We need a belt-driven linear actuator with 950 mm of stroke, for machine builders who move a gripper or a dispensing head between stations. They buy from our dealers, whose fitters mount it, grease it and change its belt on the machine with hand tools. Greasing has to work with the tool in place. Count on 1,500 a year, including the other strokes we'll offer in the same build.

It runs level, carries 20 kg and reaches 1,875 mm/s. A full loaded stroke takes 0.9 s at most, one every 4 s all day, repeating within ±0.05 mm. The load's centre may sit 130 mm off the table's middle, or that far above the tool face. Use our stock 100 W, 200 V resolver servo: 0.32 N m rated, 0.95 peak, 4,500 rpm, 40 mm flange, 8 mm shaft 25 long that bears 88 N at its tip. The controller is separate and finds home by touching the end of travel, so a full-speed overrun must stop without metal hitting metal. The space is 1,550 x 200 mm, leads apart, and nothing may stand above 110 mm. One fitter lifts it, so 25 kg at most. The bed has two rows of M6 threads, 44 mm apart at 200 mm pitch. Existing tool plates take two 6 mm pins 134 mm apart across the travel, with M6 screws on the same two lines, 17.5 and 37.5 mm either side of the pins.

It works indoors at 0 to 40 °C behind the customer's guard, and people drop screws on it. It needs an earth terminal to EN 60204-1. Factory cost should stay under €700, motor included. We have milling, turning, grinding and an assembly room, and the usual suppliers: foundries, moulders, sheet metal shops, extruders, gear cutters, platers, print bureaux and the bearing and belt trade.

## Design

**What 20 kg in 0.9 s asks of the motor**

1. *Ramp.* At 6.2 m/s² a full stroke takes 950/1,875 + 1,875/6,200 = 0.81 s. Load and table together are about 22.6 kg, so the ramp needs 140 N. With drag I allow 160 N at the belt.

2. *Reduction.* Straight onto a 100 mm-a-turn pulley, the motor peaks at 57 N. That gives 2.5 m/s² and a 1.2 s stroke. An 18 to 72 tooth belt stage ahead of a 20-tooth, 5 mm pulley gives 25 mm a motor turn, so 4,500 rpm is 1,875 mm/s. At 95% efficiency the table gets 76 N rated and 227 N peak. One stroke every 4 s averages 160 × √(0.60/4) = 62 N. A planetary gearhead would also do, but costs more than two stock pulleys and a short belt.

**Finding room for the motor**

3. Stroke, table, end blocks and bumpers with their gaps take 950 + 165 + 85 + 70 = 1,270 mm, which leaves 280 mm of the length. The motor lies crosswise there, 86.1 mm beyond the drive shaft. Above the drive shaft, its 78 mm case would reach 48 + 86 + 39 = 173 mm. Beside the 136 mm body it would make 214 mm.

**A table that reaches round its lid**

4. *Cover.* A fixed lid, 120 mm wide, keeps dropped screws off the belt. The table's wings pass through 14 mm side gaps and rise outside the lid, 1 mm clear of it, to pads 134 mm apart. A steel strip running through the table would seal better, but it wears and costs more.

5. *Guides.* Two size 15 rails, 80 mm apart, carry two long ball blocks each, 75 mm apart. The load at 130 mm gives 20 × 9.81 × 0.13 = 26 N m. The ramp adds 20 × 6.2 × 0.03 = 4 N m, as the belt pulls 30 mm below the tool face. One block a rail, good for 180 N m static in pitch, would carry that and save 75 mm of table and body. But a full-speed crash with a high load puts about 420 N m on the guides, and single blocks strained that far could break and let the load fly. Elbow nipples at the table's four corners point at the side gaps, so a slim grease nozzle reaches them with lid and tool on.

6. *Base.* Its section of about 2,340 mm² weighs 8.0 kg in aluminium. Steel would add 15 kg and pass the 25 kg limit. One rail seats against a milled shoulder; the other has 0.5 mm of play and is set parallel to it.

7. *Lid shoe.* Held only at its ends, the lid would sag about 0.8 mm, and more under a hand. An acetal shoe on the table runs in a groove under it and catches it after 0.3 mm, before its ribs reach the belt stays, 0.9 mm below them.

**Keeping two belts tight**

8. *Main belt.* It is 25 mm wide and set to 169 to 188 N in each run. With the table at home, the ramp takes 160 × 2,433/2,590 = 150 N off the short run, which keeps 19 N. A short move starting toward the drive there adds the same 150 N, so the drive pulley can see about 2 × 188 + 141 = 517 N. The idler sees about as much at the far end.

9. *Belt ends.* The belt is open length, clamped to two steel stays on the table. An endless one would mean taking out a shaft to change it. A loose M4 bolt draws a stay in through its lug, then four bolts lock it. A sliding idler would have to be kept square while it is adjusted.

10. *Reduction belt.* The motor's steel plate slides 2 mm either way to set 44 to 49 N a run. Its cover moves with it, and with the cover on 1.1 mm is left toward the drive shaft and 1.5 mm away from it. The belt pulls the motor shaft with 2 × 49 × cos 17° = 94 N, 17.5 mm from the flange. At full ramp the two runs differ by 160 × 15.9/34.4 = 74 N, which adds 74 × sin 17° = 22 N sideways and makes about 96 N. Scaled from the tip between the motor's bearings, 88 × 81/73.5 = 97 N is allowed there.

**Shafts that go in as units**

11. The drive shaft carries a fixed 6004 beside the large pulley and a free 6001 at its tail. It is built up on the bench: the main pulley's 36 mm flanges pass the 38 mm shoulder of the fixed bearing's seat. The idler's axle clamps its inner rings to a bush in one leg and slides in the other, so tightening it does not squeeze the legs.

**Running past the end**

12. Two urethane bumpers stand 5 mm past each end of the stroke and also serve for homing. At top speed they take ½ × 22.6 × 1.875² = 40 J, and 160 × 0.0143 = 2 J more if the motor still drives. For the 40 J I estimate 14.3 mm of squeeze; metal meets after 17 mm.

**Leads and heat**

13. No cable goes to the table. Both motor leads leave through glands in a vented cap. An earth screw sits in the end plate, under a sticker that marks it PE.

**How the pieces are made**

- *Extruded and sawn, six dies:* base, lid, motor case, table, drive housing, and one profile for both end blocks. Other strokes need no new die: base, lid, rails and main belt are cut to other lengths. Die casting would tie up too much tooling money at 1,500 a year.
- *Milled:* end plate and lid shoe.
- *Turned:* drive shaft, idler axle, spacers and end washers; running seats are ground.
- *Laser-cut steel, zinc plated:* motor plate, stays and belt access cover, which are also bent; bearing retainer and nip guards, which stay flat.
- *Moulded in flame-retardant ABS:* reduction cover, two vented caps and end cover, all thin-walled, and drafted except for the flat end cover.
- *Bought:* motor, guides, belts, pulleys, idler, bearings, clamp plates, bumpers, glands, plugs and fasteners.

**Assembly and service**

1. Screw down the rails and slide on the blocks.
2. Build up the drive shaft, slide it into its housing, fit the housing's cap, whose screws the motor plate later covers, and tie housing, end plate and drive block together. Fit the idler to its block.
3. Pin and bolt both ends to the base; fit the table.
4. Thread the main belt, clamp its ends, slip the slit nip guards over it, then tension until a 258 mm span rings at 79 to 84 Hz.
5. Fit the motor on its plate, hang the short belt on its pulley, and slide the large pulley into the belt. Tension to 180 to 190 Hz.
6. Fit the motor's cap, the covers, shoe, lid and end cover.

For a new main belt, the fitter takes off the lid, end cover and access cover and guides the belt round the drive pulley through a 40 × 28 mm hole.

**Check**

- Stroke, 20 kg and 1,875 mm/s: met by calculation.
- Loaded stroke: 0.81 s by calculation, to be tested, as the motor must still give 0.95 × 160/227 = 0.67 N m near 4,500 rpm. One every 4 s: 62 N against 76 N rated, but not shown for a motor in its case at 40 °C, where its temperature must be measured.
- Repeatability ±0.05 mm: to be tested.
- Load centre at 130 mm: met statically. At full ramp its 30 N m puts 30/(2 × 0.075) = 200 N on each block besides the weight, and off to the side, with 16 N m of yaw, 26/(2 × 0.08) + 20/(2 × 0.075) = 296 N, against a load rating of 16 kN; guide life is to be tested.
- Motor shaft: not shown, 96 N at full ramp against 97 N. This is thin, so the belt must not be overtightened. Running 1 mm further out lowers the limit to 96 N, and warmth tightens the belt. The motor's bearing places and the belt's stiffness must settle it before release; if they leave no room, the pulley needs an outboard bearing. The motor's peak torque would put 0.95/0.0086 = 110 N there, so the controller's torque limit is set at the ramp's 0.67 N m, in homing too.
- Full-speed overrun: to be tested, with 2.7 mm left by estimate, and less if the motor still drives. A load centred 130 mm above the pads then puts about 420 N m on the guides on average, and more at the peak. With two blocks on each rail that is 420/(2 × 0.075) = 2,800 N a block on average, against a load rating of 16 kN. The guides still need inspection after such a crash.
- Space: met, about 1,451 × 180 mm, and 100 mm high over the tool pins.
- Mass: 20.3 kg by estimate, to be weighed.
- Bed bolts and tool plates: met, with bed holes 44 mm apart at 200 mm, pins 134 mm apart and M6 threads at 17.5 and 37.5 mm. The lid must come off to reach the bed bolts.
- Greasing with the tool on: met with a nozzle up to 8 mm across, as the wing's end is 4 mm from the nipple's axis.
- Belt change on the machine: met with the tool off, when the lid lifts out, except that setting the tension takes a frequency meter besides hand tools. Whether our dealers accept a hand-held one is still to be asked, and a leaflet with the spare belt must give the 258 mm span and its 79 to 84 Hz. The reduction belt comes off sideways after its cover and large pulley, and needs the meter too. With the tool on, the lid needs 1.3 m free beyond the idler end, and a tool plate leaves only about 22 mm for a key over the stay bolts.
- Dropped screws: met from above at the lid and at the motor cap, whose top is closed, as slots there would let small headless screws in. The side gaps stay open to dust, chips and a screw that bounces in; they need brush strips, which aren't in the model yet. The cap breathes through slots in its upright face, and the test at 40 °C has to show that the motor stays cool enough.
- 0 to 40 °C and earth continuity to EN 60204-1: to be tested. From 20 to 0 °C the aluminium between the main pulleys shrinks 1,300 × 0.000023 × 20 = 0.6 mm, more than the belt's glass cord. What that leaves of the short run's 19 N must be worked out from the belt's stiffness. The earth screw has its PE mark.
- €700: not costed; suppliers' prices must be added up first. Stock pulleys, shared profiles and the plain lid serve it; the second ball block on each rail does not.

design.py (build123d, millimetres) builds the pieces and their assembly, and ends with product, the parts list, where each made piece names the folder of its shop programs. Its other words: bodies: what moves as one, the first standing still; joins: how the copies of a body hold; joints: a tree, each at 0 in the pose drawn; stops: copies that meet at the end of a range; couples: gears, screws, belts and cables; cables: drawn only; order: each copy with the way it comes from, and how far; show: about six seconds of the product at work; stands: false if it is held, hung or bolted down; mounted: what a wall, door or bench holds; in_place: wound, tied or threaded where it sits; carries: the load of its use; yearly: how many are made in a year; spec: the ratings, loads, sizes and flows of such a product; drives: what moves each axis; tools: tool points with their payload. Part 1 of 2:

FILE: design.py
"""Belt-driven single-axis robot: 950 mm stroke, 100 W servo lying level beyond the drive end."""
from math import asin, cos, degrees, pi, radians, sin, tan
from typing import NamedTuple

from build123d import *


# ---------------------------------------------------------------- sizes
# Base: x runs from the drive end, z from the machine bed
LENGTH, BASE_W, BASE_H, BASE_WALL = 1270, 136, 54, 4.5
SEAM = 0.5  # base, lid and covers end this much short of their neighbours and of the bed
BASE_LIP_W, BASE_LIP_H, BASE_BEVEL = 7, 3, 1
SIDE_SLOT_Z, SIDE_SLOT_W, SIDE_STEP_Z, SIDE_STEP, SIDE_RAMP = 20.5, 4.5, 29, 0.5, 2
NUT_WAY_W, NUT_WAY_H, NUT_WAY_LIP = 3.5, 7.3, 1.8  # takes ISO 4032 M4 nuts
NUT_BOSS_W, NUT_BOSS_Z = 8, 27
FLOOR_T, TROUGH_W = 12, 58
SEAT_Z, SEAT_OUT, SEAT_RELIEF = 22, 57.5, 1  # rail seats
SHOULDER_H, SECOND_RAIL_PLAY = 2.5, 0.5  # the front rail is the master
CELL_Y, CELL_Z, CELL_W, CELL_H = 46, 10, 22, 8  # hollow under each rail
BED_HOLE_Y, BED_HOLE_PITCH, BED_HOLE_ROWS = 22, 200, 6  # for M6 bolts
DIE_R = 0.5  # least corner of an extrusion

# Lid
LID_W, LID_TOP, LID_FLAT, LID_FALL, LID_SKIRT_Z, LID_R = 120, 87, 64, 3, 68, 2
LID_PANEL, LID_RAMP = 0.4, 1.5  # the flat middle lies this much below the two crests
LID_T, LID_SKIRT_T, LID_SEAT_Z, LID_PAD_W = 3, 2.5, 80, 10
LID_GROOVE_W, LID_RIB_T, LID_RIB_Z = 10.6, 2.5, 79.5
LID_SCREW_X, LID_SCREW_Y, LID_SCREW_Z, LID_SPOT_D = 16, 44, 85, 8.5
SHOE_ACCESS_D, STICKER_D, STICKER_T = 8, 12, 0.2

# Guides: size 15 profile rails with two long ball blocks each, which share the tilting load of a full-speed crash as a couple
RAIL_Y, RAIL_W, RAIL_H, RAIL_L, RAIL_PITCH, RAIL_SCREWS = 40, 15, 12.5, 1155, 60, 19
RAIL_CBORE_D, RAIL_CBORE_H, RACE_Z, RACE_R = 7.5, 5.3, 8, 1.6
BLOCK_L, BLOCK_BODY_L, BLOCK_W, BLOCK_TOP, BLOCK_UNDER = 73, 54, 34, 24, 4.5
BLOCK_GRID, BLOCK_PITCH, BLOCK_THREAD, BLOCK_PLAY = 26, 75, 7, 0.03
# An elbow nipple stands beyond the table's end and points at the side gap, so the blocks are greased with lid and tool on
NIPPLE_X, NIPPLE_Z, NIPPLE_D, NIPPLE_L, NIPPLE_LEAN = 49, 18.5, 5, 9, 45

# Table: its own heights count from the ball blocks
STROKE, OVERRUN, TABLE_X = 950, 5, 535
HOME_X = (LENGTH - STROKE) / 2  # the table's middle at the drive end of the stroke
TABLE_Z = SEAT_Z + BLOCK_TOP
TABLE_L, TABLE_W, TOOL_Z, WING_W, WING_UNDER = 165, 146, 94, 12, 10
WING_Y, WING_TOP = (TABLE_W - WING_W) / 2, TOOL_Z - TABLE_Z
TOOL_HOLE_X, WING_HOLE_X, WING_HOLE_Z = (17.5, 37.5), 25, 32
TOOL_PIN_D, TOOL_PIN_L, TOOL_PIN_OUT = 6, 16, 6
BODY_W, DECK_TOP = 114, 18.5
KEEL_Y, KEEL_H = RAIL_Y - BLOCK_W / 2, 3  # the master ball block lies against the keel
BRIDGE_L, BRIDGE_W, BRIDGE_TOP = 38, 74, 31
TUNNEL_W, TUNNEL_Z, TUNNEL_H, TABLE_SCREW_SEAT = 41, 16, 12, 14  # the loose clamp plates lie on the tunnel's floor, between its walls
SHOE_L, SHOE_W, SHOE_H, SHOE_PITCH, SHOE_SEAT, SHOE_NOSE = 32, 10, 6.7, 20, 3.2, 1.5


# Belts and stock pulleys: 18 to 72 teeth, then 20 teeth of 5 mm, give 25 mm a motor turn
class Belt(NamedTuple):
    pitch: float
    width: float
    cord: float  # pitch line above the land between the teeth
    back: float  # thickness above that land
    tooth_h: float
    tooth_r: float
    groove_h: float  # of its pulleys
    groove_r: float
    tip_fillet: float


class Teeth(NamedTuple):
    belt: Belt
    count: int

    @property
    def pitch_r(self):
        return self.count * self.belt.pitch / (2 * pi)

    @property
    def tip_r(self):
        return self.pitch_r - self.belt.cord

    @property
    def face(self):
        return self.belt.width + 2


MAIN_BELT = Belt(5, 25, 0.57, 1.7, 2, 1.4, 2.16, 1.56, 0.48)  # ISO 13050 H5M
SHORT_BELT = Belt(3, 20, 0.38, 1.2, 1.15, 0.8, 1.28, 0.91, 0.3)  # ISO 13050 H3M
GROOVE_FLARE = 6
MAIN_TEETH, WHEEL_TEETH, PINION_TEETH = Teeth(MAIN_BELT, 20), Teeth(SHORT_BELT, 72), Teeth(SHORT_BELT, 18)
AXIS_Z, DRIVE_X = 48, -52.5
MOTOR_CENTRES, MAIN_CENTRES = 86.1, 1300  # the 315 mm reduction belt has free spans of 82
MOTOR_X, IDLER_X = DRIVE_X - MOTOR_CENTRES, DRIVE_X + MAIN_CENTRES
FLANGE_D, FLANGE_T, PULLEY_BOSS_D, PULLEY_HALF = 36, 1.2, 24, 16
WHEEL_HUB_D, WHEEL_CUP_D, WHEEL_WEB = 24, 58, 8
PINION_FLANGE_D, PINION_END_BORE = 21, 5
SHORT_BELT_AT = 17.5  # its middle, from the motor's flange: against either pulley flange it runs clear of the plate's washers
# N in each run: a 258 mm span of the main belt rings at 79 to 84 Hz, a span of the reduction belt at 180 to 190 Hz
MAIN_TENSION, SHORT_TENSION = (169, 188), (44, 49)
SHEET_T = 1.21  # nip guards and belt access cover

# Belt stays and clamp plates: x from the table's middle
STAY_Z = round(AXIS_Z + MAIN_TEETH.tip_r + MAIN_BELT.back, 2)
STAY_T, STAY_IN, STAY_OUT, STAY_W, STAY_R = 2.28, 22, 55, 70, 2
LUG_W, LUG_H, LUG_RELIEF, LUG_RELIEF_L, DRAW_Y, DRAW_Z = 26, 13.5, 2.5, 6.5, 7, 8
STAY_BOLT_X, STAY_BOLT_Y, TAKE_UP = (32, 43), 29, 2  # between the inner table screws, whose heads lie under the stays
CLAMP_X, CLAMP_W, CLAMP_T, CLAMP_TEETH, CLAMP_GRID = 40, 40, 8.5, 6, (15, 31)
NEST_W, NEST_DEPTH = MAIN_BELT.width + 0.5, MAIN_BELT.back - 0.2  # the plate seats on its stay with the belt squeezed 0.2
CLAMP_L = CLAMP_TEETH * MAIN_BELT.pitch

# End blocks: x from the end of the base, heights from the rail seats
# Both are cut from one profile; the drive block's cheeks run on past its face, the idler block's are milled off
CHEEK_L, END_BLOCK_W = 55, 112
END_BLOCK_L, IDLER_BLOCK_W, END_BLOCK_H = 42.5, 102, LID_SEAT_Z - SEAT_Z
BELT_WAY_W, BELT_WAY_H, LEG_OUT, FOOT_T, CHEEK_T = 34, 47, 39, 10, 4
ARCH_W, ARCH_H, NOTCH_W, NOTCH_H = 68, 4, 20, 2  # clear of the base's shoulders and the lid's ribs
FOOT_Y, FOOT_BOLT_IN, FOOT_DOWEL_X = 44.5, 7, END_BLOCK_L / 2
# A pair of bumpers stops 20 kg from top speed (40 J) in 14.3 mm; metal would first meet metal after 17
BUMPER_D, BUMPER_Y, BUMPER_Z, BUMPER_STUD = 16, 31, 32, 8
BUMPER_L = HOME_X - OVERRUN - TABLE_L / 2 - END_BLOCK_L
TIE_GRID, DOWEL_D, FOOT_DOWEL_L, HEAD_DOWEL_L = (45, 32), 5, 24, 30
DOWEL_FIT, TIE_HEAD_IN = 0.02, 5.5  # reamed under where a pin is pressed, over where it slips
DOWEL_SLACK = 0.5  # the second pin of each pair stands in a slot this much longer than wide
# The axle's body slides in the front leg and clamps the idler's inner rings to a headed spacer that is pressed into the back leg
AXLE_BODY_D, AXLE_GRIP, SPACER_HEAD_D, SPACER_HEAD_T, PRESS = 14.5, 3, 17, 2, 0.03
SLEEVE_D, IDLER_WAIST_D = 14.8, 18

# Nip guards close the end blocks round the belt's two runs: heights from the machine bed
GUARD_W, GUARD_FOOT, GUARD_SHOULDER, GUARD_TONGUE_W, GUARD_TOP = 54, 14, 46, 40, 59
GUARD_SLOT, GUARD_SLOT_Z, GUARD_SCREW_Z, GUARD_R = (29, 8), 33, 41, 2
GUARD_SLIT = 5  # passes over the threaded belt from the side

# Drive head
HEAD, HOUSING_W, HOUSING_BACK, HEAD_R = 78, 56, 38, 2.5
END_PLATE_T, END_PLATE_STEP, END_PLATE_R = 12, 3, 2
HOUSING_FRONT = -DRIVE_X - END_PLATE_T
HOUSING_TOP = HEAD / 2 - SHEET_T
ROOM_W, ROOM_H, ROOM_R = 30, 48, 4
CASE_L = 90
CASE_WALL, PORT_AT, PORT_BOSS_D = 2.5, 30, 12
COVER_L, COVER_DEPTH, CAP_DEPTH, DRAFT = 164.5, 67, 23, 1
SHELL_WALL, SHELL_INNER_R = 2.2, 1
COVER_X = MOTOR_X - HEAD / 2 + COVER_L / 2
VENT_L, VENT_W, VENT_PITCH, VENT_COLUMNS, VENT_ROWS = 17, 3, (22, 6), 2, 6  # in the caps' upright faces: their tops stay closed to dropped screws
GLAND_D, GLAND_PITCH, GLAND_IN, GLAND_AF, GLAND_OUT, LEAD_D = 10, 18, 10, 13, 14, 6
GLAND_THREAD, GLAND_NUT_T = 7, 3
PLATE_L, PLATE_W, PLATE_T, PLATE_R, WINDOW, PILOT_PLAY = 159, 73, 4.76, 2, (52, 48), 0.3
PLATE_GRID, PLATE_GRID_X = (60, 63), -3  # its bolts stand clear of the belt, where a key reaches them
# The reduction cover's rim is centred by the plate's edges; its end wall is screwed to a tab bent up from the plate, close to its stiff front
TAB_W, TAB_L, TAB_R, TAB_RELIEF, TAB_RELIEF_IN, COVER_SCREW_PITCH, COVER_SCREW_Z = 36, 52, 5, 5, 3, 22, 55
TAB_X = SHELL_WALL - COVER_L / 2 + (TAB_R + PLATE_T) * (tan(radians(DRAFT)) + 1 / cos(radians(DRAFT)))  # where its bend begins
# Each cap stands in two counterbores on two bosses, and is drawn tight by screws from the reduction side into brass inserts
MOTOR_CAP_AT, HOUSING_CAP_AT, CAP_SCREW_SUNK = (PORT_AT, PORT_AT), (18, PORT_AT), 21
BOSS_D, BOSS_OUT, BOSS_PLAY, BOSS_RIB_T, BOSS_DRAFT = 9, 1.5, 0.4, 1.4, 0.5
INSERT_D, INSERT_L, BOSS_STEP, BOSS_FLOOR = 5, 6, 0.2, 1.6  # beyond its insert a boss is cored into the wall, against sink
NOTCH_FLARE = 2
# The belt access cover closes the housing's top and back, and lifts straight up: a fingertip reaches through a window in its bend, into a scoop under it
ACCESS_GRID, ACCESS_GRID_X = (58, 42), 4
ACCESS_W, ACCESS_END = HOUSING_W - 2 * SEAM, HOUSING_FRONT - SEAM
ACCESS_LEAF, ACCESS_R, GRIP_W, GRIP_IN, GRIP_DOWN, SCOOP_IN, SCOOP_DEPTH = 66, 1.2, 24, 1.5, 5, 5, 3
SCOOP_X = SCOOP_IN - HOUSING_BACK - GRIP_W / 2
HAND_HOLE, HAND_HOLE_X = (40, 28), -9  # a finger guides a new belt round the drive pulley through it
EARTH_Y, EARTH_Z, EARTH_STICKER_UP = 60, 20, 14  # earth terminal behind the end plate, and its PE mark above it
RETAINER_SQ, RETAINER_BORE, RETAINER_T, RETAINER_GRID = 46, 38, 1.9, 36
END_COVER_T = 3
END_COVER_GRID, END_COVER_Z, END_COVER_PAD_D, END_COVER_WALL = (52, 40), 53, 9, 2

# Drive shaft and bearings (bore, outside, width)
# The shaft is built up outside, and goes into the housing whole: the pulley's flanges pass the fixed bearing's shoulder
FIXED_BEARING, FREE_BEARING, IDLER_BEARING = (20, 42, 12), (12, 28, 8), (12, 21, 5)  # 6004, 6001 and 6801, sealed and greased
SHAFT_D, SHAFT_COLLAR_D, SLIP, DRAW_GAP = 12, 24, 0.01, 0.5
FIXED_SHOULDER_D, FREE_SHOULDER_D, FREE_AT = 38, 23, -18
FIXED_SEAT_D, FREE_FLOAT = FIXED_BEARING[0] + 0.01, 0.5  # k5; the free bearing's outer ring stays clear of its shoulder
FIXED_SEAT_AT = PULLEY_HALF + DRAW_GAP
WHEEL_AT = HOUSING_W / 2 + SHORT_BELT_AT - WHEEL_TEETH.face / 2
SHAFT_TAIL, SHAFT_NOSE = FREE_AT - FREE_BEARING[2] + DRAW_GAP, WHEEL_AT + WHEEL_TEETH.face - DRAW_GAP
KEY, KEY_L, KEY_SEAT, KEY_WAY = 4, 14, 2.5, 1.8  # DIN 6885 A
KEYS_AT = (0, (WHEEL_AT + SHAFT_NOSE) / 2)
LEAD_IN = 0.4

# Servo motor: 40 mm flange, 30 mm pilot, 46 mm bolt circle, 8 mm shaft
MOTOR_SQ, MOTOR_FLANGE_T, MOTOR_L, PILOT_D, PILOT_H, MOTOR_PCD = 40, 5, 60, 30, 2.5, 46
MOTOR_SHAFT_D, MOTOR_SHAFT_L, MOTOR_FLAT, MOTOR_FLAT_AT = 8, 25, 3.5, 5
STATOR_D, STATOR_L, WINDING_L, ROTOR_D, AIR_GAP = 35, 32, 42, 18, 0.4
MOTOR_BEARING, MOTOR_BEARINGS_AT = (8, 19, 6), (-6, -59)
RESOLVER_D, RESOLVER_L, RESOLVER_CORE_D, RESOLVER_CORE_L = 37, 18, 16, 7
OUTLET_X, OUTLET_Z, OUTLET_SIZE = -24, -54, (8, 12, 12)  # where the power lead leaves the frame
MOTOR_GRID = MOTOR_PCD * cos(pi / 4)
RATED_TORQUE, PEAK_TORQUE, TOP_RPM, BELT_EFFICIENCY = 0.32, 0.95, 4500, 0.95  # torques in N m

# Plugs: (distance from the tail, width, height) of boot and shell
POWER_PLUG = ((0, 9, 9), (16, 13, 12), (32, 22, 18), (58, 22, 18))
SIGNAL_PLUG = ((0, 9, 9), (42, 14, 12), (62, 44, 16), (86, 44, 16))
POWER_PLUG_AT, SIGNAL_PLUG_AT = (-12, 188, 9), (2, 158, 8)
POWER_PLUG_TURN, SIGNAL_PLUG_TURN = 0, 6
HOOD_SEAM_IN, HOOD_SEAM = 13, 0.6  # round the signal plug, where its hood ends

# ISO metric screws by diameter
PITCH = {3: 0.5, 4: 0.7, 5: 0.8, 6: 1}
CLEAR = {3: 3.4, 4: 4.5, 5: 5.5, 6: 6.6}
CAP_HEAD = {3: (5.5, 2.5), 4: (7, 3), 5: (8.5, 4)}  # across, key
BUTTON_HEAD = {3: (5.7, 1.65, 2), 4: (7.6, 2.2, 2.5)}  # across, high, key
SUNK_HEAD_D, SET_SCREW_L = 6.72, 3
WASHER, TOOTHED_WASHER = (4.3, 9, 0.8), (4.3, 8, 0.5)  # bore, outside, thickness
END_WASHER = (5.3, 16, 4)  # thick, as it bridges a 12 mm bore under the screw's full pull

UP, DOWN, FRONT, BACK, RIGHT, LEFT = (0, 0, 1), (0, 0, -1), (0, -1, 0), (0, 1, 0), (1, 0, 0), (-1, 0, 0)
ON_FLOOR, HANGING = (Align.CENTER, Align.CENTER, Align.MIN), (Align.CENTER, Align.CENTER, Align.MAX)
STANDING = (Align.CENTER, Align.MIN)
BOTH = (-1, 1)


# ---------------------------------------------------------------- hole patterns
class Holes(NamedTuple):
    name: str
    out: tuple  # the way their mouths face
    mouths: list
    d: float
    depth: float
    kind: str = "drill"  # drill, tap, ream or flat (a counterbore)
    through: bool = False
    slot: tuple = None  # the way in which a hole of reamed width is milled longer

    @property
    def core_d(self):
        return round(self.d - {"tap": PITCH.get(self.d), "ream": 0.2 if self.d < 13 else 0.5}.get(self.kind, 0), 2)

    @property
    def core_depth(self):
        return self.depth + (0 if self.through else {"tap": 3 * PITCH.get(self.d, 0), "ream": 1}.get(self.kind, 0))


def grid(w, h):
    return [(i * w / 2, j * h / 2) for i, j in ((-1, -1), (1, -1), (1, 1), (-1, 1))]


def row(pitch, count, middle=0):
    return [middle + pitch * (k - (count - 1) / 2) for k in range(count)]


def diagonal(x, y):
    return [(s * x, s * y) for s in BOTH]


def dowel_seats(name, out, mouths, depth, through=False):
    """A reamed hole for the first pin, and for the second a slot that points at it."""
    first, second = mouths
    along = tuple((Vector(second) - Vector(first)).normalized())
    return [Holes(f"{name} hole", out, [first], DOWEL_D + DOWEL_FIT, depth, "ream", through),
            Holes(f"{name} slot", out, [second], DOWEL_D + DOWEL_FIT, depth, "ream", through, along)]


RAIL_X = HOME_X + STROKE / 2
RAIL_SCREW_XY = [(x, s * RAIL_Y) for s in BOTH for x in row(RAIL_PITCH, RAIL_SCREWS, RAIL_X)[::-s]]
FOOT_BOLT_XY = [(x, s * FOOT_Y) for x in (FOOT_BOLT_IN, END_BLOCK_L - FOOT_BOLT_IN, LENGTH - END_BLOCK_L + FOOT_BOLT_IN, LENGTH - FOOT_BOLT_IN) for s in BOTH]
FOOT_DOWEL_XY = [(x, s * FOOT_Y) for x in (FOOT_DOWEL_X, LENGTH - FOOT_DOWEL_X) for s in BOTH]
LID_SCREW_XY = [(x, s * LID_SCREW_Y) for x in (LID_SCREW_X, LENGTH - LID_SCREW_X) for s in BOTH]
INNER_SCREW_XY, OUTER_SCREW_XY = ([(at + x, y) for at in row(BLOCK_PITCH, 2) for x, y in grid(BLOCK_GRID, 2 * RAIL_Y + s * BLOCK_GRID)] for s in BOTH)
STAY_BOLT_XY = [(end * x, s * STAY_BOLT_Y) for end in BOTH for s in BOTH for x in STAY_BOLT_X]
PLATE_BOLT_XZ = [(PLATE_GRID_X + x, z) for x, z in grid(*PLATE_GRID)]
ACCESS_SCREW_XY = [(ACCESS_GRID_X + x, y) for x, y in grid(*ACCESS_GRID)]
COVER_SCREWS = [Pos(-COVER_L / 2, y) * Rot(0, DRAFT, 0) * Pos(0, 0, COVER_SCREW_Z) * Rot(0, -90, 0) for y in row(COVER_SCREW_PITCH, 2)]
SHOE_ACCESS_X = HOME_X + STROKE - SHOE_PITCH / 2
DECK_T = SEAT_Z - CELL_Z - CELL_H / 2
STAY_SEAT = STAY_Z - TABLE_Z
HEAD_DOWEL_IN = 9

BASE_HOLES = [
    Holes("rail screws", UP, [(x, y, SEAT_Z) for x, y in RAIL_SCREW_XY], 4, DECK_T, "tap", True),
    Holes("end block bolts", UP, [(x, y, SEAT_Z) for x, y in FOOT_BOLT_XY], 5, DECK_T, "tap", True),
    Holes("end block dowels", UP, [(x, y, SEAT_Z) for x, y in FOOT_DOWEL_XY], DOWEL_D - DOWEL_FIT, DECK_T, "ream", True),
    Holes("bed bolts", UP, [(x, s * BED_HOLE_Y, FLOOR_T) for s in BOTH for x in row(BED_HOLE_PITCH, BED_HOLE_ROWS, RAIL_X)[::-s]], CLEAR[6], FLOOR_T, through=True),
]
LID_HOLES = [
    Holes("screw seats", UP, [(x, y, LID_TOP - LID_SEAT_Z) for x, y in LID_SCREW_XY], LID_SPOT_D, LID_TOP - LID_SCREW_Z, "flat"),
    Holes("lid screws", UP, [(x, y, LID_SCREW_Z - LID_SEAT_Z) for x, y in LID_SCREW_XY], CLEAR[4], LID_SCREW_Z - LID_SEAT_Z, through=True),
    Holes("shoe access", UP, [(SHOE_ACCESS_X, 0, LID_TOP - LID_SEAT_Z)], SHOE_ACCESS_D, LID_T, through=True),
]
TABLE_HOLES = [
    Holes("inner counterbores", UP, [(x, y, STAY_SEAT) for x, y in INNER_SCREW_XY], 8, STAY_SEAT - TABLE_SCREW_SEAT, "flat"),
    Holes("outer counterbores", UP, [(x, y, DECK_TOP) for x, y in OUTER_SCREW_XY], 8, DECK_TOP - TABLE_SCREW_SEAT, "flat"),
    Holes("ball block screws", DOWN, [(x, y, 0) for x, y in INNER_SCREW_XY + OUTER_SCREW_XY], CLEAR[4], TABLE_SCREW_SEAT, through=True),
    Holes("tool threads", UP, [(x, y, WING_TOP) for at in TOOL_HOLE_X for x, y in grid(2 * at, 2 * WING_Y)], 6, 18, "tap"),
    Holes("tool pins", UP, [(0, s * WING_Y, WING_TOP) for s in BOTH], TOOL_PIN_D - DOWEL_FIT, TOOL_PIN_L - TOOL_PIN_OUT, "ream"),
    Holes("stay bolts", UP, [(x, y, STAY_SEAT) for x, y in STAY_BOLT_XY], 4, 11, "tap"),
    Holes("shoe screws", UP, [(x, 0, BRIDGE_TOP) for x in row(SHOE_PITCH, 2)], 3, BRIDGE_TOP - TUNNEL_Z - TUNNEL_H / 2, "tap", True),
    *[Holes("bracket threads", (0, s, 0), [(end * WING_HOLE_X, s * TABLE_W / 2, WING_HOLE_Z) for end in BOTH], 4, 7, "tap") for s in BOTH],
    *[Holes("thread for the tensioning bolt", (s, 0, 0), [(s * BRIDGE_L / 2, s * DRAW_Y, STAY_SEAT + DRAW_Z)], 4, 10, "tap") for s in BOTH],
]
SHOE_HOLES = [
    Holes("counterbores", UP, [(x, 0, SHOE_H) for x in row(SHOE_PITCH, 2)], 6, SHOE_H - SHOE_SEAT, "flat"),
    Holes("shoe screws", UP, [(x, 0, SHOE_SEAT) for x in row(SHOE_PITCH, 2)], CLEAR[3], SHOE_SEAT, through=True),
]
# An M4 x 12, supplied loose, draws the belt to its tension through the lug, and comes out when the stay bolts are tight
STAY_HOLES = [Holes("tensioning bolt", LEFT, [(0, DRAW_Y, DRAW_Z)], CLEAR[4], STAY_T, through=True)]
FOOT_BOLTS = [(x, s * FOOT_Y) for x in (FOOT_BOLT_IN, END_BLOCK_L - FOOT_BOLT_IN) for s in BOTH]
END_BLOCK_HOLES = [
    Holes("foot bolts", DOWN, [(x, y, 0) for x, y in FOOT_BOLTS], CLEAR[5], FOOT_T, through=True),
    *dowel_seats("foot dowel", DOWN, [(FOOT_DOWEL_X, s * FOOT_Y, 0) for s in BOTH], FOOT_T, True),
    Holes("ways to the foot bolts", UP, [(x, y, END_BLOCK_H) for x, y in FOOT_BOLTS], 9.5, FOOT_T, through=True),
    Holes("lid screws", UP, [(LID_SCREW_X, s * LID_SCREW_Y, END_BLOCK_H) for s in BOTH], 4, FOOT_T, "tap", True),
    Holes("bumper studs", RIGHT, [(END_BLOCK_L, s * BUMPER_Y, BUMPER_Z) for s in BOTH], 4, 10, "tap"),
    Holes("guard screws", RIGHT, [(END_BLOCK_L, y, GUARD_SCREW_Z - SEAT_Z) for y in row(TIE_GRID[0], 2)], 3, 8, "tap"),
]
DRIVE_BLOCK_HOLES = END_BLOCK_HOLES + [
    Holes("tie screws", LEFT, [(0, y, AXIS_Z - SEAT_Z + z) for y, z in grid(*TIE_GRID)], CLEAR[5], END_BLOCK_L - TIE_HEAD_IN, through=True),
    Holes("tie screw heads", RIGHT, [(END_BLOCK_L, y, AXIS_Z - SEAT_Z + z) for y, z in grid(*TIE_GRID)], 9, TIE_HEAD_IN, "flat"),
    *dowel_seats("head dowel", LEFT, [(0, y, AXIS_Z - SEAT_Z) for y in row(TIE_GRID[0], 2)], HEAD_DOWEL_IN + 2),
]
SPACER_MOUTH = (LENGTH - IDLER_X, -LEG_OUT, AXIS_Z - SEAT_Z)
IDLER_BLOCK_HOLES = END_BLOCK_HOLES + [
    Holes("axle", BACK, [(LENGTH - IDLER_X, LEG_OUT, AXIS_Z - SEAT_Z)], AXLE_BODY_D, 2 * LEG_OUT, "ream", True),
    Holes("end cover screws", LEFT, [(0, y, END_COVER_Z - SEAT_Z + z) for y, z in grid(*END_COVER_GRID)], 3, 8, "tap"),
]
END_PLATE_HOLES = [
    Holes("tie screws", UP, [(x, y, END_PLATE_T) for x, y in grid(*TIE_GRID)], CLEAR[5], END_PLATE_T, through=True),
    *dowel_seats("head dowel", UP, [(x, 0, END_PLATE_T) for x in row(TIE_GRID[0], 2)], END_PLATE_T, True),
    Holes("earth terminal", DOWN, [(EARTH_Y, EARTH_Z - AXIS_Z, 0)], 4, END_PLATE_T, "tap", True),
]
HOUSING_HOLES = [
    Holes("plate bolts", FRONT, [(x, -HOUSING_W / 2, z) for x, z in PLATE_BOLT_XZ], 4, 12, "tap"),
    Holes("retainer screws", FRONT, [(x, -HOUSING_W / 2, z) for x, z in grid(RETAINER_GRID, RETAINER_GRID)], 3, 7.5, "tap"),
    Holes("cap screw heads", FRONT, [(x, -HOUSING_W / 2, z) for x, z in diagonal(*HOUSING_CAP_AT)], 8, CAP_SCREW_SUNK, "flat"),
    Holes("cap seats", BACK, [(x, HOUSING_W / 2, z) for x, z in diagonal(*HOUSING_CAP_AT)], BOSS_D + BOSS_PLAY, BOSS_OUT, "flat"),
    Holes("cap screws", BACK, [(x, HOUSING_W / 2, z) for x, z in diagonal(*HOUSING_CAP_AT)], CLEAR[4], HOUSING_W - CAP_SCREW_SUNK, through=True),
    Holes("tie screws", RIGHT, [(HOUSING_FRONT, y, z) for y, z in grid(*TIE_GRID)], 5, 13, "tap"),
    Holes("head dowels", RIGHT, [(HOUSING_FRONT, y, 0) for y in row(TIE_GRID[0], 2)], DOWEL_D - DOWEL_FIT, HEAD_DOWEL_IN, "ream"),
    Holes("access cover screws", UP, [(x, y, HOUSING_TOP) for x, y in ACCESS_SCREW_XY], 3, 8, "tap"),
]
MOTOR_PLATE_HOLES = [
    Holes("motor screws", DOWN, [(MOTOR_X - COVER_X + x, y, 0) for x, y in grid(MOTOR_GRID, MOTOR_GRID)], 4, PLATE_T, "tap", True),
    Holes("case and cap screws", DOWN, [(MOTOR_X - COVER_X + x, y, 0) for x, y in grid(2 * PORT_AT, 2 * PORT_AT)], CLEAR[4], PLATE_T, through=True),
    Holes("cover screws", tuple(COVER_SCREWS[0].z_axis.direction), [tuple((place * Pos(0, 0, -SHELL_WALL)).position) for place in COVER_SCREWS], 3, PLATE_T, "tap", True),
]
CASE_HOLES = [
    Holes("case screws", DOWN, [(x, y, 0) for x, y in diagonal(PORT_AT, PORT_AT)], 4, 13, "tap"),
    Holes("cap seats", UP, [(x, -y, CASE_L) for x, y in diagonal(*MOTOR_CAP_AT)], BOSS_D + BOSS_PLAY, BOSS_OUT, "flat"),
]
SHAFT_HOLES = [Holes("end screw", out, [(0, 0, z)], 5, 10, "tap") for out, z in ((DOWN, SHAFT_TAIL), (UP, SHAFT_NOSE))]
AXLE_TIP = DRAW_GAP - LEG_OUT - SPACER_HEAD_T
AXLE_HOLES = [Holes("end screw", DOWN, [(0, 0, AXLE_TIP)], 5, 10, "tap")]


# ---------------------------------------------------------------- shared features
def facing(at, way):
    """A place whose z points that way."""
    return Location(Plane(origin=at, x_dir=BACK if way[0] else RIGHT, z_dir=way))


def disc(d, z0, z1, mode=Mode.ADD):
    with Locations((0, 0, min(z0, z1))):
        Cylinder(d / 2, abs(z1 - z0), align=ON_FLOOR, mode=mode)


def lead_in(d, at, out):
    """Chamfers the mouth of a bore."""
    with Locations(facing(at, out)):
        Cone(d / 2, d / 2 + LEAD_IN, LEAD_IN, align=HANGING, mode=Mode.SUBTRACT)


def rims(part, d, *heights):
    """The round edges of that diameter at those heights."""
    return [e for e in part.edges().filter_by(GeomType.CIRCLE) if abs(2 * e.radius - d) < 1e-4 and any(abs(e.arc_center.Z - z) < 1e-4 for z in heights)]


def dowel_slot(plane, width):
    with BuildSketch(plane) as slot:
        SlotCenterToCenter(DOWEL_SLACK, width)
    return slot.sketch


def drill(patterns):
    for holes in patterns:
        with Locations(*[facing(at, holes.out) for at in holes.mouths]):
            Cylinder(holes.d / 2, holes.depth, align=HANGING, mode=Mode.SUBTRACT)
            if holes.kind == "ream":
                Cone(holes.d / 2, holes.d / 2 + LEAD_IN, LEAD_IN, align=HANGING, mode=Mode.SUBTRACT)
            if holes.core_depth > holes.depth:
                Cylinder(holes.core_d / 2, holes.core_depth, align=HANGING, mode=Mode.SUBTRACT)
        if holes.slot:
            mouth = Plane(origin=holes.mouths[0], x_dir=holes.slot, z_dir=holes.out)
            extrude(dowel_slot(mouth, holes.d), -holes.depth, mode=Mode.SUBTRACT)
            extrude(dowel_slot(mouth, holes.d + 2 * LEAD_IN), -LEAD_IN, taper=45, mode=Mode.SUBTRACT)


def keyway(z0, z1):
    with Locations((0, 0, z0)):
        Box(SHAFT_D / 2 + KEY_WAY, KEY, z1 - z0, align=(Align.MIN, Align.CENTER, Align.MIN), mode=Mode.SUBTRACT)


def ring(bore, outside, thickness):
    with BuildPart() as part:
        disc(outside, 0, thickness)
        disc(bore, 0, thickness, Mode.SUBTRACT)
    return part.part


# ---------------------------------------------------------------- body
def base_section(stock=0):
    """With stock: as extruded, before the underside, rail seats and shoulders are milled."""
    side, shoulder, relief = BASE_W / 2, RAIL_Y - RAIL_W / 2 + stock, SEAT_Z - SEAT_RELIEF
    upper, lip, wall, boss = side - SIDE_STEP, side - BASE_LIP_W, side - BASE_WALL, side - NUT_BOSS_W
    with BuildSketch() as section:
        Polygon((0, -stock), (side, -stock), (side, SIDE_STEP_Z), (upper, SIDE_STEP_Z + SIDE_RAMP),
                (upper, BASE_H - BASE_BEVEL), (upper - BASE_BEVEL, BASE_H), (lip, BASE_H),
                (lip, BASE_H - BASE_LIP_H), (wall, BASE_H - BASE_LIP_H - wall + lip), (wall, NUT_BOSS_Z + wall - boss), (boss, NUT_BOSS_Z),
                (boss, relief), (SEAT_OUT, relief), (SEAT_OUT, SEAT_Z + stock), (shoulder, SEAT_Z + stock), (shoulder, SEAT_Z + SHOULDER_H),
                (TROUGH_W / 2, SEAT_Z + SHOULDER_H), (TROUGH_W / 2, FLOOR_T), (0, FLOOR_T), align=None)
        fillet([v for v in section.vertices() if v.X in (lip, wall, boss, TROUGH_W / 2) or v.Y == relief], 2 * DIE_R)
        with Locations((side, SIDE_SLOT_Z)):
            Rectangle(2 * NUT_WAY_LIP, SIDE_SLOT_W, mode=Mode.SUBTRACT)
        with Locations((side - NUT_WAY_LIP - NUT_WAY_W / 2, SIDE_SLOT_Z)):
            RectangleRounded(NUT_WAY_W, NUT_WAY_H, DIE_R, mode=Mode.SUBTRACT)
        with Locations((CELL_Y, CELL_Z)):
            RectangleRounded(CELL_W, CELL_H, 4 * DIE_R, mode=Mode.SUBTRACT)
        mirror(about=Plane.YZ)
    return section.sketch


def make_base():
    with BuildPart() as base:
        extrude(Plane.YZ.offset(SEAM) * base_section(), LENGTH - 2 * SEAM, dir=RIGHT)
        with Locations((LENGTH / 2, RAIL_Y, SEAT_Z)):
            Box(LENGTH, RAIL_W + 2 * SECOND_RAIL_PLAY, SHOULDER_H, align=ON_FLOOR, mode=Mode.SUBTRACT)
        drill(BASE_HOLES)
    return base.part


def lid_section():
    side, top, skirt = LID_W / 2, LID_TOP - LID_SEAT_Z, LID_SKIRT_Z - LID_SEAT_Z
    inner = side - LID_SKIRT_T
    fall = LID_FALL * (inner - LID_FLAT / 2) / (side - LID_FLAT / 2)
    with BuildSketch() as section:
        Polygon((0, top - LID_T), (LID_FLAT / 2, top - LID_T), (inner, top - LID_T - fall), (inner, skirt), (side, skirt),
                (side, top - LID_FALL), (LID_FLAT / 2, top), (LID_FLAT / 2 - LID_RAMP, top - LID_PANEL), (0, top - LID_PANEL), align=None)
        fillet(section.vertices().group_by(Axis.X)[-1].sort_by(Axis.Y)[-1], LID_R)
        fillet(section.vertices().group_by(Axis.Y)[0], DIE_R)
        with Locations((LID_SCREW_Y, 0)):
            Rectangle(LID_PAD_W, top - LID_T, align=STANDING)
        with Locations(((LID_GROOVE_W + LID_RIB_T) / 2, LID_RIB_Z - LID_SEAT_Z)):
            RectangleRounded(LID_RIB_T, LID_TOP - LID_T / 2 - LID_RIB_Z, DIE_R, align=STANDING)
        mirror(about=Plane.YZ)
    return section.sketch


def make_lid():
    with BuildPart() as lid:
        extrude(Plane.YZ.offset(SEAM) * lid_section(), LENGTH - 2 * SEAM, dir=RIGHT)
        drill(LID_HOLES)
    return lid.part


def end_block_section():
    """A portal over the belt, with cheeks that fill the gap under the lid."""
    hollow = END_BLOCK_W / 2 - CHEEK_T - LEG_OUT
    with BuildSketch() as section:
        RectangleRounded(END_BLOCK_W, END_BLOCK_H, 2 * DIE_R, align=STANDING)
        RectangleRounded(BELT_WAY_W, 2 * BELT_WAY_H, 4 * DIE_R, mode=Mode.SUBTRACT)
        RectangleRounded(ARCH_W, 2 * ARCH_H, 2 * DIE_R, mode=Mode.SUBTRACT)
        with Locations((0, END_BLOCK_H)):
            RectangleRounded(NOTCH_W, 2 * NOTCH_H, 2 * DIE_R, mode=Mode.SUBTRACT)
        with Locations(*[(s * (LEG_OUT + hollow / 2), END_BLOCK_H / 2) for s in BOTH]):
            RectangleRounded(hollow, END_BLOCK_H - 2 * FOOT_T, 2 * DIE_R, mode=Mode.SUBTRACT)
    return section.sketch


def make_drive_block():
    with BuildPart() as block:
        extrude(Plane.YZ * end_block_section(), CHEEK_L, dir=RIGHT)
        with Locations((END_BLOCK_L, 0)):
            Box(CHEEK_L, END_BLOCK_W - 2 * CHEEK_T, END_BLOCK_H, align=(Align.MIN, Align.CENTER, Align.MIN), mode=Mode.SUBTRACT)
        drill(DRIVE_BLOCK_HOLES)
    return block.part


def make_idler_block():
    with BuildPart() as block:
        extrude(Plane.YZ * end_block_section(), END_BLOCK_L, dir=RIGHT)
        Box(END_BLOCK_L, IDLER_BLOCK_W, END_BLOCK_H, align=(Align.MIN, Align.CENTER, Align.MIN), mode=Mode.INTERSECT)
        drill(IDLER_BLOCK_HOLES)
        lead_in(AXLE_BODY_D, SPACER_MOUTH, FRONT)
    return block.part


def guard_outline():
    half = [(GUARD_W / 2, GUARD_FOOT), (GUARD_W / 2, GUARD_SHOULDER), (GUARD_TONGUE_W / 2, GUARD_SHOULDER), (GUARD_TONGUE_W / 2, GUARD_TOP)]
    with BuildSketch() as outline:
        Polygon(*half, *[(-y, z) for y, z in reversed(half)], align=None)
        fillet(outline.vertices(), GUARD_R)
        with Locations((0, GUARD_SLOT_Z)):
            RectangleRounded(*GUARD_SLOT, GUARD_R, mode=Mode.SUBTRACT)
            Rectangle(GUARD_W, GUARD_SLIT, align=(Align.MIN, Align.CENTER), mode=Mode.SUBTRACT)
        with Locations(*[(y, GUARD_SCREW_Z) for y in row(TIE_GRID[0], 2)]):
            Circle(CLEAR[3] / 2, mode=Mode.SUBTRACT)
    return outline.sketch


def make_nip_guard():
    with BuildPart() as guard:
        extrude(guard_outline(), SHEET_T)
    return guard.part


def end_cover_outline(inset=0):
    half = [(BASE_W / 2, SEAM), (BASE_W / 2, BASE_H), (LID_W / 2, BASE_H + 2), (LID_W / 2, LID_TOP - LID_FALL), (LID_FLAT / 2, LID_TOP)]
    with BuildSketch() as outline:
        Polygon(*half, *[(-y, z) for y, z in reversed(half)], align=None)
        if inset:
            offset(amount=-inset, kind=Kind.INTERSECTION)
        fillet(outline.vertices(), LID_R - inset)
    return outline.sketch


def end_cover_room():
    """The shallow recess inside the rim, round the four screw pads."""
    with BuildPart() as room:
        with BuildSketch():
            add(end_cover_outline(0.6 * END_COVER_WALL))
            with Locations(*[(y, END_COVER_Z + z) for y, z in grid(*END_COVER_GRID)]):
                Circle(END_COVER_PAD_D / 2, mode=Mode.SUBTRACT)
        extrude(amount=END_COVER_T - END_COVER_WALL)
        fillet(room.edges().group_by(Axis.Z)[-1], END_COVER_WALL / 4)
    return room.part


def make_end_cover():
    with BuildPart() as cover:
        extrude(end_cover_outline(), END_COVER_T)
        add(end_cover_room(), mode=Mode.SUBTRACT)
        with Locations(*[(y, END_COVER_Z + z, END_COVER_T) for y, z in grid(*END_COVER_GRID)]):
            CounterSinkHole(CLEAR[3] / 2, SUNK_HEAD_D / 2, counter_sink_angle=90)
    return cover.part


# ---------------------------------------------------------------- table
def table_section(stock=0):
    """With stock: as extruded, before the block seats and tool pads are milled."""
    side, wing = TABLE_W / 2, TABLE_W / 2 - WING_W
    with BuildSketch() as section:
        Polygon((0, -KEEL_H), (KEEL_Y + stock, -KEEL_H), (KEEL_Y + stock, -stock), (BODY_W / 2, -stock), (BODY_W / 2, WING_UNDER),
                (side, WING_UNDER), (side, WING_TOP + stock), (wing, WING_TOP + stock), (wing, DECK_TOP),
                (BRIDGE_W / 2, DECK_TOP), (BRIDGE_W / 2, BRIDGE_TOP), (0, BRIDGE_TOP), align=None)
        fillet([v for v in section.vertices() if v.X > 0 and 0 < v.Y < WING_TOP], DIE_R)
        mirror(about=Plane.YZ)
        with Locations((0, TUNNEL_Z)):
            RectangleRounded(TUNNEL_W, TUNNEL_H, DIE_R, mode=Mode.SUBTRACT)
    return section.sketch


def make_table():
    with BuildPart() as table:
        extrude(Plane.YZ * table_section(), TABLE_L / 2, both=True)
        with Locations(*[(end * (TABLE_L + BRIDGE_L) / 2, 0, STAY_SEAT) for end in BOTH]):
            Box(TABLE_L, BODY_W, BRIDGE_TOP, align=ON_FLOOR, mode=Mode.SUBTRACT)
        with Locations((0, RAIL_Y)):
            Box(TABLE_L, BLOCK_W + 2 * SECOND_RAIL_PLAY, KEEL_H, align=HANGING, mode=Mode.SUBTRACT)
        drill(TABLE_HOLES)
    return table.part


def shoe_outline():
    with BuildSketch() as outline:
        Rectangle(SHOE_L, SHOE_W)
        chamfer(outline.vertices(), SHOE_NOSE)
    return outline.sketch


def make_lid_shoe():
    with BuildPart() as shoe:
        extrude(shoe_outline(), SHOE_H)
        drill(SHOE_HOLES)
    return shoe.part


def stay_outline(lug=0):
    """x from the lug's outer face. lug: the length of the lug laid flat, beyond the start of its bend."""
    length, bend = STAY_OUT - STAY_IN, STAY_R + STAY_T
    with BuildSketch() as outline:
        RectangleRounded(length, STAY_W, STAY_R, align=(Align.MIN, Align.CENTER))
        Rectangle(2 * bend, LUG_W + LUG_RELIEF, mode=Mode.SUBTRACT)
        with Locations(*[(0, s * (LUG_W + LUG_RELIEF) / 2) for s in BOTH]):
            SlotOverall(2 * LUG_RELIEF_L, LUG_RELIEF, mode=Mode.SUBTRACT)
        if lug:
            with Locations((bend, 0)):
                Rectangle(lug, LUG_W, align=(Align.MAX, Align.CENTER))
        with Locations(*[(x - STAY_IN, s * STAY_BOLT_Y) for x in STAY_BOLT_X for s in BOTH]):
            SlotCenterToCenter(2 * TAKE_UP, CLEAR[4], mode=Mode.SUBTRACT)
        with Locations(*[(CLAMP_X - STAY_IN + x, y) for x, y in grid(*CLAMP_GRID)]):
            Circle(CLEAR[3] / 2, mode=Mode.SUBTRACT)
    return outline.sketch


def make_belt_stay():
    bend = STAY_R + STAY_T
    with BuildPart() as stay:
        extrude(stay_outline(), STAY_T)
        with BuildSketch(Plane.XZ):
            with Locations((bend, bend)):
                Circle(bend)
                Circle(STAY_R, mode=Mode.SUBTRACT)
            Rectangle(bend, bend, align=Align.MIN, mode=Mode.INTERSECT)
            with Locations((0, bend)):
                Rectangle(STAY_T, LUG_H - bend, align=Align.MIN)
        extrude(amount=LUG_W / 2, both=True)
        drill(STAY_HOLES)
    return stay.part


# ---------------------------------------------------------------- drive head
def end_plate_outline():
    ledge, foot = HEAD / 2 - END_PLATE_STEP, HOUSING_W / 2 + END_PLATE_STEP
    half = [(BASE_W / 2, -HEAD / 2), (BASE_W / 2, ledge), (foot, ledge), (HOUSING_W / 2, HEAD / 2)]
    with BuildSketch() as outline:
        Polygon(*half, *[(-y, z) for y, z in reversed(half)], align=None)
        fillet([v for v in outline.vertices() if abs(v.X) == foot], ROOM_R)
        fillet([v for v in outline.vertices() if abs(v.X) == BASE_W / 2], END_PLATE_R)
        RectangleRounded(ROOM_W, ROOM_H, ROOM_R, mode=Mode.SUBTRACT)
    return outline.sketch


def make_end_plate():
    with BuildPart() as plate:
        extrude(end_plate_outline(), END_PLATE_T)
        drill(END_PLATE_HOLES)
    return plate.part


def housing_section():
    with BuildSketch() as section:
        with Locations((0, -HEAD / 2)):
            RectangleRounded(HOUSING_W, HEAD / 2 + HOUSING_TOP, DIE_R, align=STANDING)
        RectangleRounded(ROOM_W, ROOM_H, ROOM_R, mode=Mode.SUBTRACT)
    return section.sketch


# (diameter, depth from the front face): fixed seat, its shoulder and the room for the pulley's flanges, free seat, its shoulder
HOUSING_BORES = ((FIXED_BEARING[1], FIXED_BEARING[2]), (FIXED_SHOULDER_D, HOUSING_W / 2 + PULLEY_HALF),
                 (FREE_BEARING[1], HOUSING_W / 2 - FREE_AT + FREE_BEARING[2] + FREE_FLOAT), (FREE_SHOULDER_D, HOUSING_W))


def make_drive_housing():
    with BuildPart() as housing:
        extrude(Plane.YZ.offset(-HOUSING_BACK) * housing_section(), HOUSING_BACK + HOUSING_FRONT, dir=RIGHT)
        with Locations(facing((0, -HOUSING_W / 2, 0), FRONT)):
            for d, depth in HOUSING_BORES:
                Hole(d / 2, depth)
        lead_in(FIXED_BEARING[1], (0, -HOUSING_W / 2, 0), FRONT)
        lead_in(FREE_BEARING[1], (0, PULLEY_HALF, 0), FRONT)
        with BuildSketch(Plane.XY.offset(HOUSING_TOP)), Locations((HAND_HOLE_X, 0)):
            SlotOverall(*HAND_HOLE)
        extrude(amount=-HOUSING_TOP, mode=Mode.SUBTRACT)
        with Locations((SCOOP_X, 0, HOUSING_TOP)):
            disc(GRIP_W, -SCOOP_DEPTH, 0, Mode.SUBTRACT)
        drill(HOUSING_HOLES)
    return housing.part


def access_top_leaf():
    """From the beginning of the bend forward."""
    with BuildSketch() as leaf:
        with Locations((-HOUSING_BACK, 0)):
            Rectangle(HOUSING_BACK + ACCESS_END, ACCESS_W, align=(Align.MIN, Align.CENTER))
            fillet(leaf.vertices().group_by(Axis.X)[-1], END_PLATE_R)
            RectangleRounded(2 * GRIP_IN, GRIP_W, ACCESS_R, mode=Mode.SUBTRACT)
        with Locations(*ACCESS_SCREW_XY):
            Circle(CLEAR[3] / 2, mode=Mode.SUBTRACT)
    return leaf.sketch


def access_back_leaf(bend=0):
    """Along -x from the end of the bend; bend: the length of the two arms that are bent, laid flat."""
    with BuildSketch() as leaf:
        with Locations((bend, 0)):
            Rectangle(ACCESS_LEAF + bend, ACCESS_W, align=(Align.MAX, Align.CENTER))
        fillet(leaf.vertices().group_by(Axis.X)[0], END_PLATE_R)
        RectangleRounded(2 * GRIP_DOWN, GRIP_W, ACCESS_R, mode=Mode.SUBTRACT)
    return leaf.sketch


def make_belt_access_cover():
    arm = (ACCESS_W - GRIP_W) / 2
    with BuildPart() as cover:
        extrude(access_top_leaf(), SHEET_T, dir=UP)
        with BuildSketch(Plane.YZ.offset(-HOUSING_BACK)), GridLocations(ACCESS_W - arm, 0, 2, 1):
            Rectangle(arm, SHEET_T, align=STANDING)
        revolve(axis=Axis((-HOUSING_BACK, 0, -ACCESS_R), FRONT), revolution_arc=90)
        extrude(Plane((-HOUSING_BACK - ACCESS_R, 0, -ACCESS_R), UP, LEFT) * access_back_leaf(), SHEET_T, dir=LEFT)
    return cover.part


def retainer_outline():
    with BuildSketch() as outline:
        RectangleRounded(RETAINER_SQ, RETAINER_SQ, (RETAINER_SQ - RETAINER_GRID) / 2)
        Circle(RETAINER_BORE / 2, mode=Mode.SUBTRACT)
        with Locations(*grid(RETAINER_GRID, RETAINER_GRID)):
            Circle(CLEAR[3] / 2, mode=Mode.SUBTRACT)
    return outline.sketch


def make_bearing_retainer():
    with BuildPart() as retainer:
        extrude(retainer_outline(), RETAINER_T)
    return retainer.part


def plate_outline(tab=0):
    """It slides on its four bolts to tension the reduction belt. tab: the length of the tab laid flat, beyond the start of its bend."""
    with BuildSketch() as outline:
        RectangleRounded(PLATE_L, PLATE_W, PLATE_R)
        with Locations((TAB_X, 0)):
            Rectangle(TAB_L, TAB_W + TAB_RELIEF, align=(Align.MAX, Align.CENTER), mode=Mode.SUBTRACT)
        with Locations(*[(TAB_X + TAB_RELIEF_IN - TAB_L / 2, s * (TAB_W + TAB_RELIEF) / 2) for s in BOTH]):
            SlotOverall(TAB_L, TAB_RELIEF, mode=Mode.SUBTRACT)
        if tab:
            with Locations((TAB_X, 0)):
                Rectangle(tab, TAB_W, align=(Align.MAX, Align.CENTER))
        with Locations((MOTOR_X - COVER_X, 0)):
            Circle((PILOT_D + PILOT_PLAY) / 2, mode=Mode.SUBTRACT)
        with Locations((DRIVE_X - COVER_X, 0)):
            RectangleRounded(*WINDOW, ROOM_R, mode=Mode.SUBTRACT)
            with Locations(*PLATE_BOLT_XZ):
                SlotCenterToCenter(2 * TAKE_UP, CLEAR[4], mode=Mode.SUBTRACT)
    return outline.sketch


def make_motor_plate():
    with BuildPart() as plate:
        extrude(plate_outline(), PLATE_T)
        with BuildSketch(Plane.YZ.offset(TAB_X)):
            Rectangle(TAB_W, PLATE_T, align=STANDING)
        revolve(axis=Axis((TAB_X, 0, PLATE_T + TAB_R), BACK), revolution_arc=90 + DRAFT)
        extrude(plate.faces().filter_by(GeomType.PLANE).sort_by(Axis.Z)[-1], TAB_L)
        drill(MOTOR_PLATE_HOLES)
    return plate.part


def case_section():
    inside, between = HEAD - 2 * CASE_WALL, 2 * PORT_AT - PORT_BOSS_D
    with BuildSketch() as room:
        Rectangle(inside, between)
        Rectangle(between, inside)
        fillet(room.vertices(), PORT_BOSS_D / 2)
    with BuildSketch() as section:
        RectangleRounded(HEAD, HEAD, HEAD_R)
        add(room.sketch, mode=Mode.SUBTRACT)
        with Locations(*[(x, -y) for x, y in diagonal(*MOTOR_CAP_AT)]):
            Circle(CLEAR[4] / 2, mode=Mode.SUBTRACT)
    return section.sketch


def make_motor_case():
    with BuildPart() as case:
        extrude(case_section(), CASE_L)
        drill(CASE_HOLES)
    return case.part


def cup(length, depth, wall=0):
    """The drafted body of a blue cover on its rim; with wall, the room inside it."""
    with BuildPart() as body:
        with BuildSketch():
            Rectangle(length - 2 * wall, HEAD - 2 * wall)
        extrude(amount=depth - wall, taper=DRAFT)
        fillet([e for e in body.edges() if e.center().Z > 1], SHELL_INNER_R if wall else HEAD_R)
    return body.part


def cover_room():
    return cup(COVER_L, COVER_DEPTH, SHELL_WALL)


def make_reduction_cover():
    with BuildPart() as cover:
        add(cup(COVER_L, COVER_DEPTH))
        add(cover_room(), mode=Mode.SUBTRACT)
        with Locations(*[facing(place.position, LEFT) for place in COVER_SCREWS]):
            Cylinder(CLEAR[3] / 2, 4 * SHELL_WALL, mode=Mode.SUBTRACT)
    return cover.part


def notches(pitch, width, depth):
    """A pair of round-ended notches, open to a cap's rim."""
    with BuildSketch() as pair, GridLocations(pitch, 0, 2, 1):
        Trapezoid(width + 2 * depth * tan(radians(NOTCH_FLARE)), depth, 90 - NOTCH_FLARE, align=STANDING)
        with Locations((0, depth)):
            Circle(width / 2)
    return pair.sketch

def cap_room(bosses_at, glands=False):
    """The inside of a cap, round its two ribbed bosses. The glands go into their notches with leads and plugs on; the motor case closes these."""
    floor, spots = CAP_DEPTH - SHELL_WALL, [(x, -y) for x, y in diagonal(*bosses_at)]
    core, cored = INSERT_D / 2 - BOSS_STEP, CAP_DEPTH - BOSS_FLOOR
    with BuildPart() as room:
        add(cup(HEAD, CAP_DEPTH, SHELL_WALL))
        with BuildSketch(Plane.XY.offset(floor)):
            with Locations(*spots):
                Circle(BOSS_D / 2 + floor * tan(radians(BOSS_DRAFT)))
            for x, y in spots:
                with Locations((x, y)):
                    Rectangle(BOSS_RIB_T, BOSS_D, 0 if y > 0 else 180, align=STANDING)
        extrude(amount=-floor, taper=BOSS_DRAFT, mode=Mode.SUBTRACT)
        with Locations(*spots):
            disc(INSERT_D, 0, INSERT_L - BOSS_OUT)
            Cone(core, core - cored * tan(radians(DRAFT)), cored, align=ON_FLOOR)
        if glands:
            extrude(Plane.YZ * notches(GLAND_PITCH, GLAND_D + 0.3, GLAND_IN), HEAD, dir=RIGHT)
        add(cup(HEAD, CAP_DEPTH), mode=Mode.INTERSECT)
    return room.part


def vented_cap(bosses_at, glands=False):
    with BuildPart() as cap:
        add(cup(HEAD, CAP_DEPTH))
        add(cap_room(bosses_at, glands), mode=Mode.SUBTRACT)
        with Locations(*[(x, -y) for x, y in diagonal(*bosses_at)]):
            disc(BOSS_D, -BOSS_OUT, 0)
            disc(INSERT_D, -BOSS_OUT, 0, Mode.SUBTRACT)
        with BuildSketch(Plane.XY.offset(CAP_DEPTH)):
            with GridLocations(*VENT_PITCH, VENT_COLUMNS, VENT_ROWS):
                SlotOverall(VENT_L, VENT_W)
        extrude(amount=-SHELL_WALL, mode=Mode.SUBTRACT)
    return cap.part


def make_housing_cap():
    return vented_cap(HOUSING_CAP_AT)


def make_motor_cap():
    return vented_cap(MOTOR_CAP_AT, glands=True)


# ---------------------------------------------------------------- shafts
# Both spacers bear on inner rings only
SPACER_BORE, SHAFT_SPACER_D, AXLE_SPACER_BORE, SPACER_LEAD_IN = 12.1, 16, 12.03, 0.3
SHAFT_SPACER = (SPACER_BORE, SHAFT_SPACER_D, -FREE_AT - PULLEY_HALF)
AXLE_SPACER_L = LEG_OUT - PULLEY_HALF


def make_shaft_spacer():
    return ring(*SHAFT_SPACER)


def make_axle_spacer():
    with BuildPart() as spacer:
        disc(AXLE_BODY_D + PRESS, 0, AXLE_SPACER_L)
        disc(SPACER_HEAD_D, -SPACER_HEAD_T, 0)
        disc(AXLE_SPACER_BORE, -SPACER_HEAD_T, AXLE_SPACER_L, Mode.SUBTRACT)
        chamfer(rims(spacer, AXLE_BODY_D + PRESS, AXLE_SPACER_L) + rims(spacer, AXLE_SPACER_BORE, AXLE_SPACER_L), SPACER_LEAD_IN)
    return spacer.part


def make_end_washer():
    return ring(*END_WASHER)


def key_seats():
    with BuildSketch(Plane.YZ.offset(SHAFT_D / 2 - KEY_SEAT)) as seats:
        with Locations(*[(0, z) for z in KEYS_AT]):
            SlotOverall(KEY_L, KEY, rotation=90)
    return seats.sketch


def make_drive_shaft():
    with BuildPart() as shaft:
        disc(SHAFT_D - SLIP, SHAFT_TAIL, SHAFT_NOSE)
        disc(FIXED_SEAT_D, FIXED_SEAT_AT, HOUSING_W / 2)
        disc(SHAFT_COLLAR_D, HOUSING_W / 2, WHEEL_AT)
        chamfer(rims(shaft, SHAFT_D - SLIP, SHAFT_TAIL, SHAFT_NOSE) + rims(shaft, FIXED_SEAT_D, FIXED_SEAT_AT), LEAD_IN)
        extrude(key_seats(), KEY, dir=RIGHT, mode=Mode.SUBTRACT)
        drill(SHAFT_HOLES)
    return shaft.part


def make_idler_axle():
    with BuildPart() as axle:
        disc(SHAFT_D - SLIP, AXLE_TIP, PULLEY_HALF)
        disc(AXLE_BODY_D - SLIP, PULLEY_HALF, LEG_OUT + AXLE_GRIP)
        chamfer(rims(axle, SHAFT_D - SLIP, AXLE_TIP), LEAD_IN)
        drill(AXLE_HOLES)
    return axle.part


# ---------------------------------------------------------------- bought parts
def toothed(teeth, turn=0):
    """A pulley's section, with round grooves and rounded tips; a groove lies on x, or that many pitches on."""
    belt, flare = teeth.belt, radians(GROOVE_FLARE)
    centre = teeth.tip_r - belt.groove_h + belt.groove_r
    x, y = centre - belt.groove_r * sin(flare), belt.groove_r * cos(flare)
    mouth_x, mouth_y = x + belt.groove_h, y + belt.groove_h * tan(flare)
    with BuildSketch() as groove:
        with BuildLine():
            ThreePointArc((x, y), (centre - belt.groove_r, 0), (x, -y))
            Polyline((x, -y), (mouth_x, -mouth_y), (mouth_x, mouth_y), (x, y))
        make_face()
    with BuildSketch() as section:
        Circle(teeth.tip_r)
        with PolarLocations(0, teeth.count):
            add(groove.sketch, mode=Mode.SUBTRACT)
        fillet([v for v in section.vertices() if Vector(v).length > teeth.tip_r - 0.01], belt.tip_fillet)
    return section.sketch.rotate(Axis.Z, turn * 360 / teeth.count)


def flanged(teeth, flange_d, turn=0):
    half = teeth.face / 2
    with BuildPart() as pulley:
        extrude(Plane.XY.offset(-half) * toothed(teeth, turn), teeth.face, dir=UP)
        for s in BOTH:
            disc(flange_d, s * half, s * (half + FLANGE_T))
        chamfer(rims(pulley, flange_d, -half, half), FLANGE_T / 2)
    return pulley.part


def make_drive_pulley():
    with BuildPart() as pulley:
        add(flanged(MAIN_TEETH, FLANGE_D))
        disc(PULLEY_BOSS_D, -PULLEY_HALF, PULLEY_HALF)
        disc(SHAFT_D, -PULLEY_HALF, PULLEY_HALF, Mode.SUBTRACT)
        chamfer(rims(pulley, SHAFT_D, -PULLEY_HALF, PULLEY_HALF), LEAD_IN)
        keyway(-PULLEY_HALF, PULLEY_HALF)
    return pulley.part


def make_idler_pulley():
    with BuildPart() as pulley:
        add(flanged(MAIN_TEETH, FLANGE_D))
        disc(PULLEY_BOSS_D, -PULLEY_HALF, PULLEY_HALF)
        disc(IDLER_WAIST_D, -PULLEY_HALF, PULLEY_HALF, Mode.SUBTRACT)
        for s in BOTH:
            disc(IDLER_BEARING[1], s * (PULLEY_HALF - IDLER_BEARING[2]), s * PULLEY_HALF, Mode.SUBTRACT)
    return pulley.part


def make_axle_sleeve():
    return ring(IDLER_BEARING[0], SLEEVE_D, 2 * (PULLEY_HALF - IDLER_BEARING[2]))
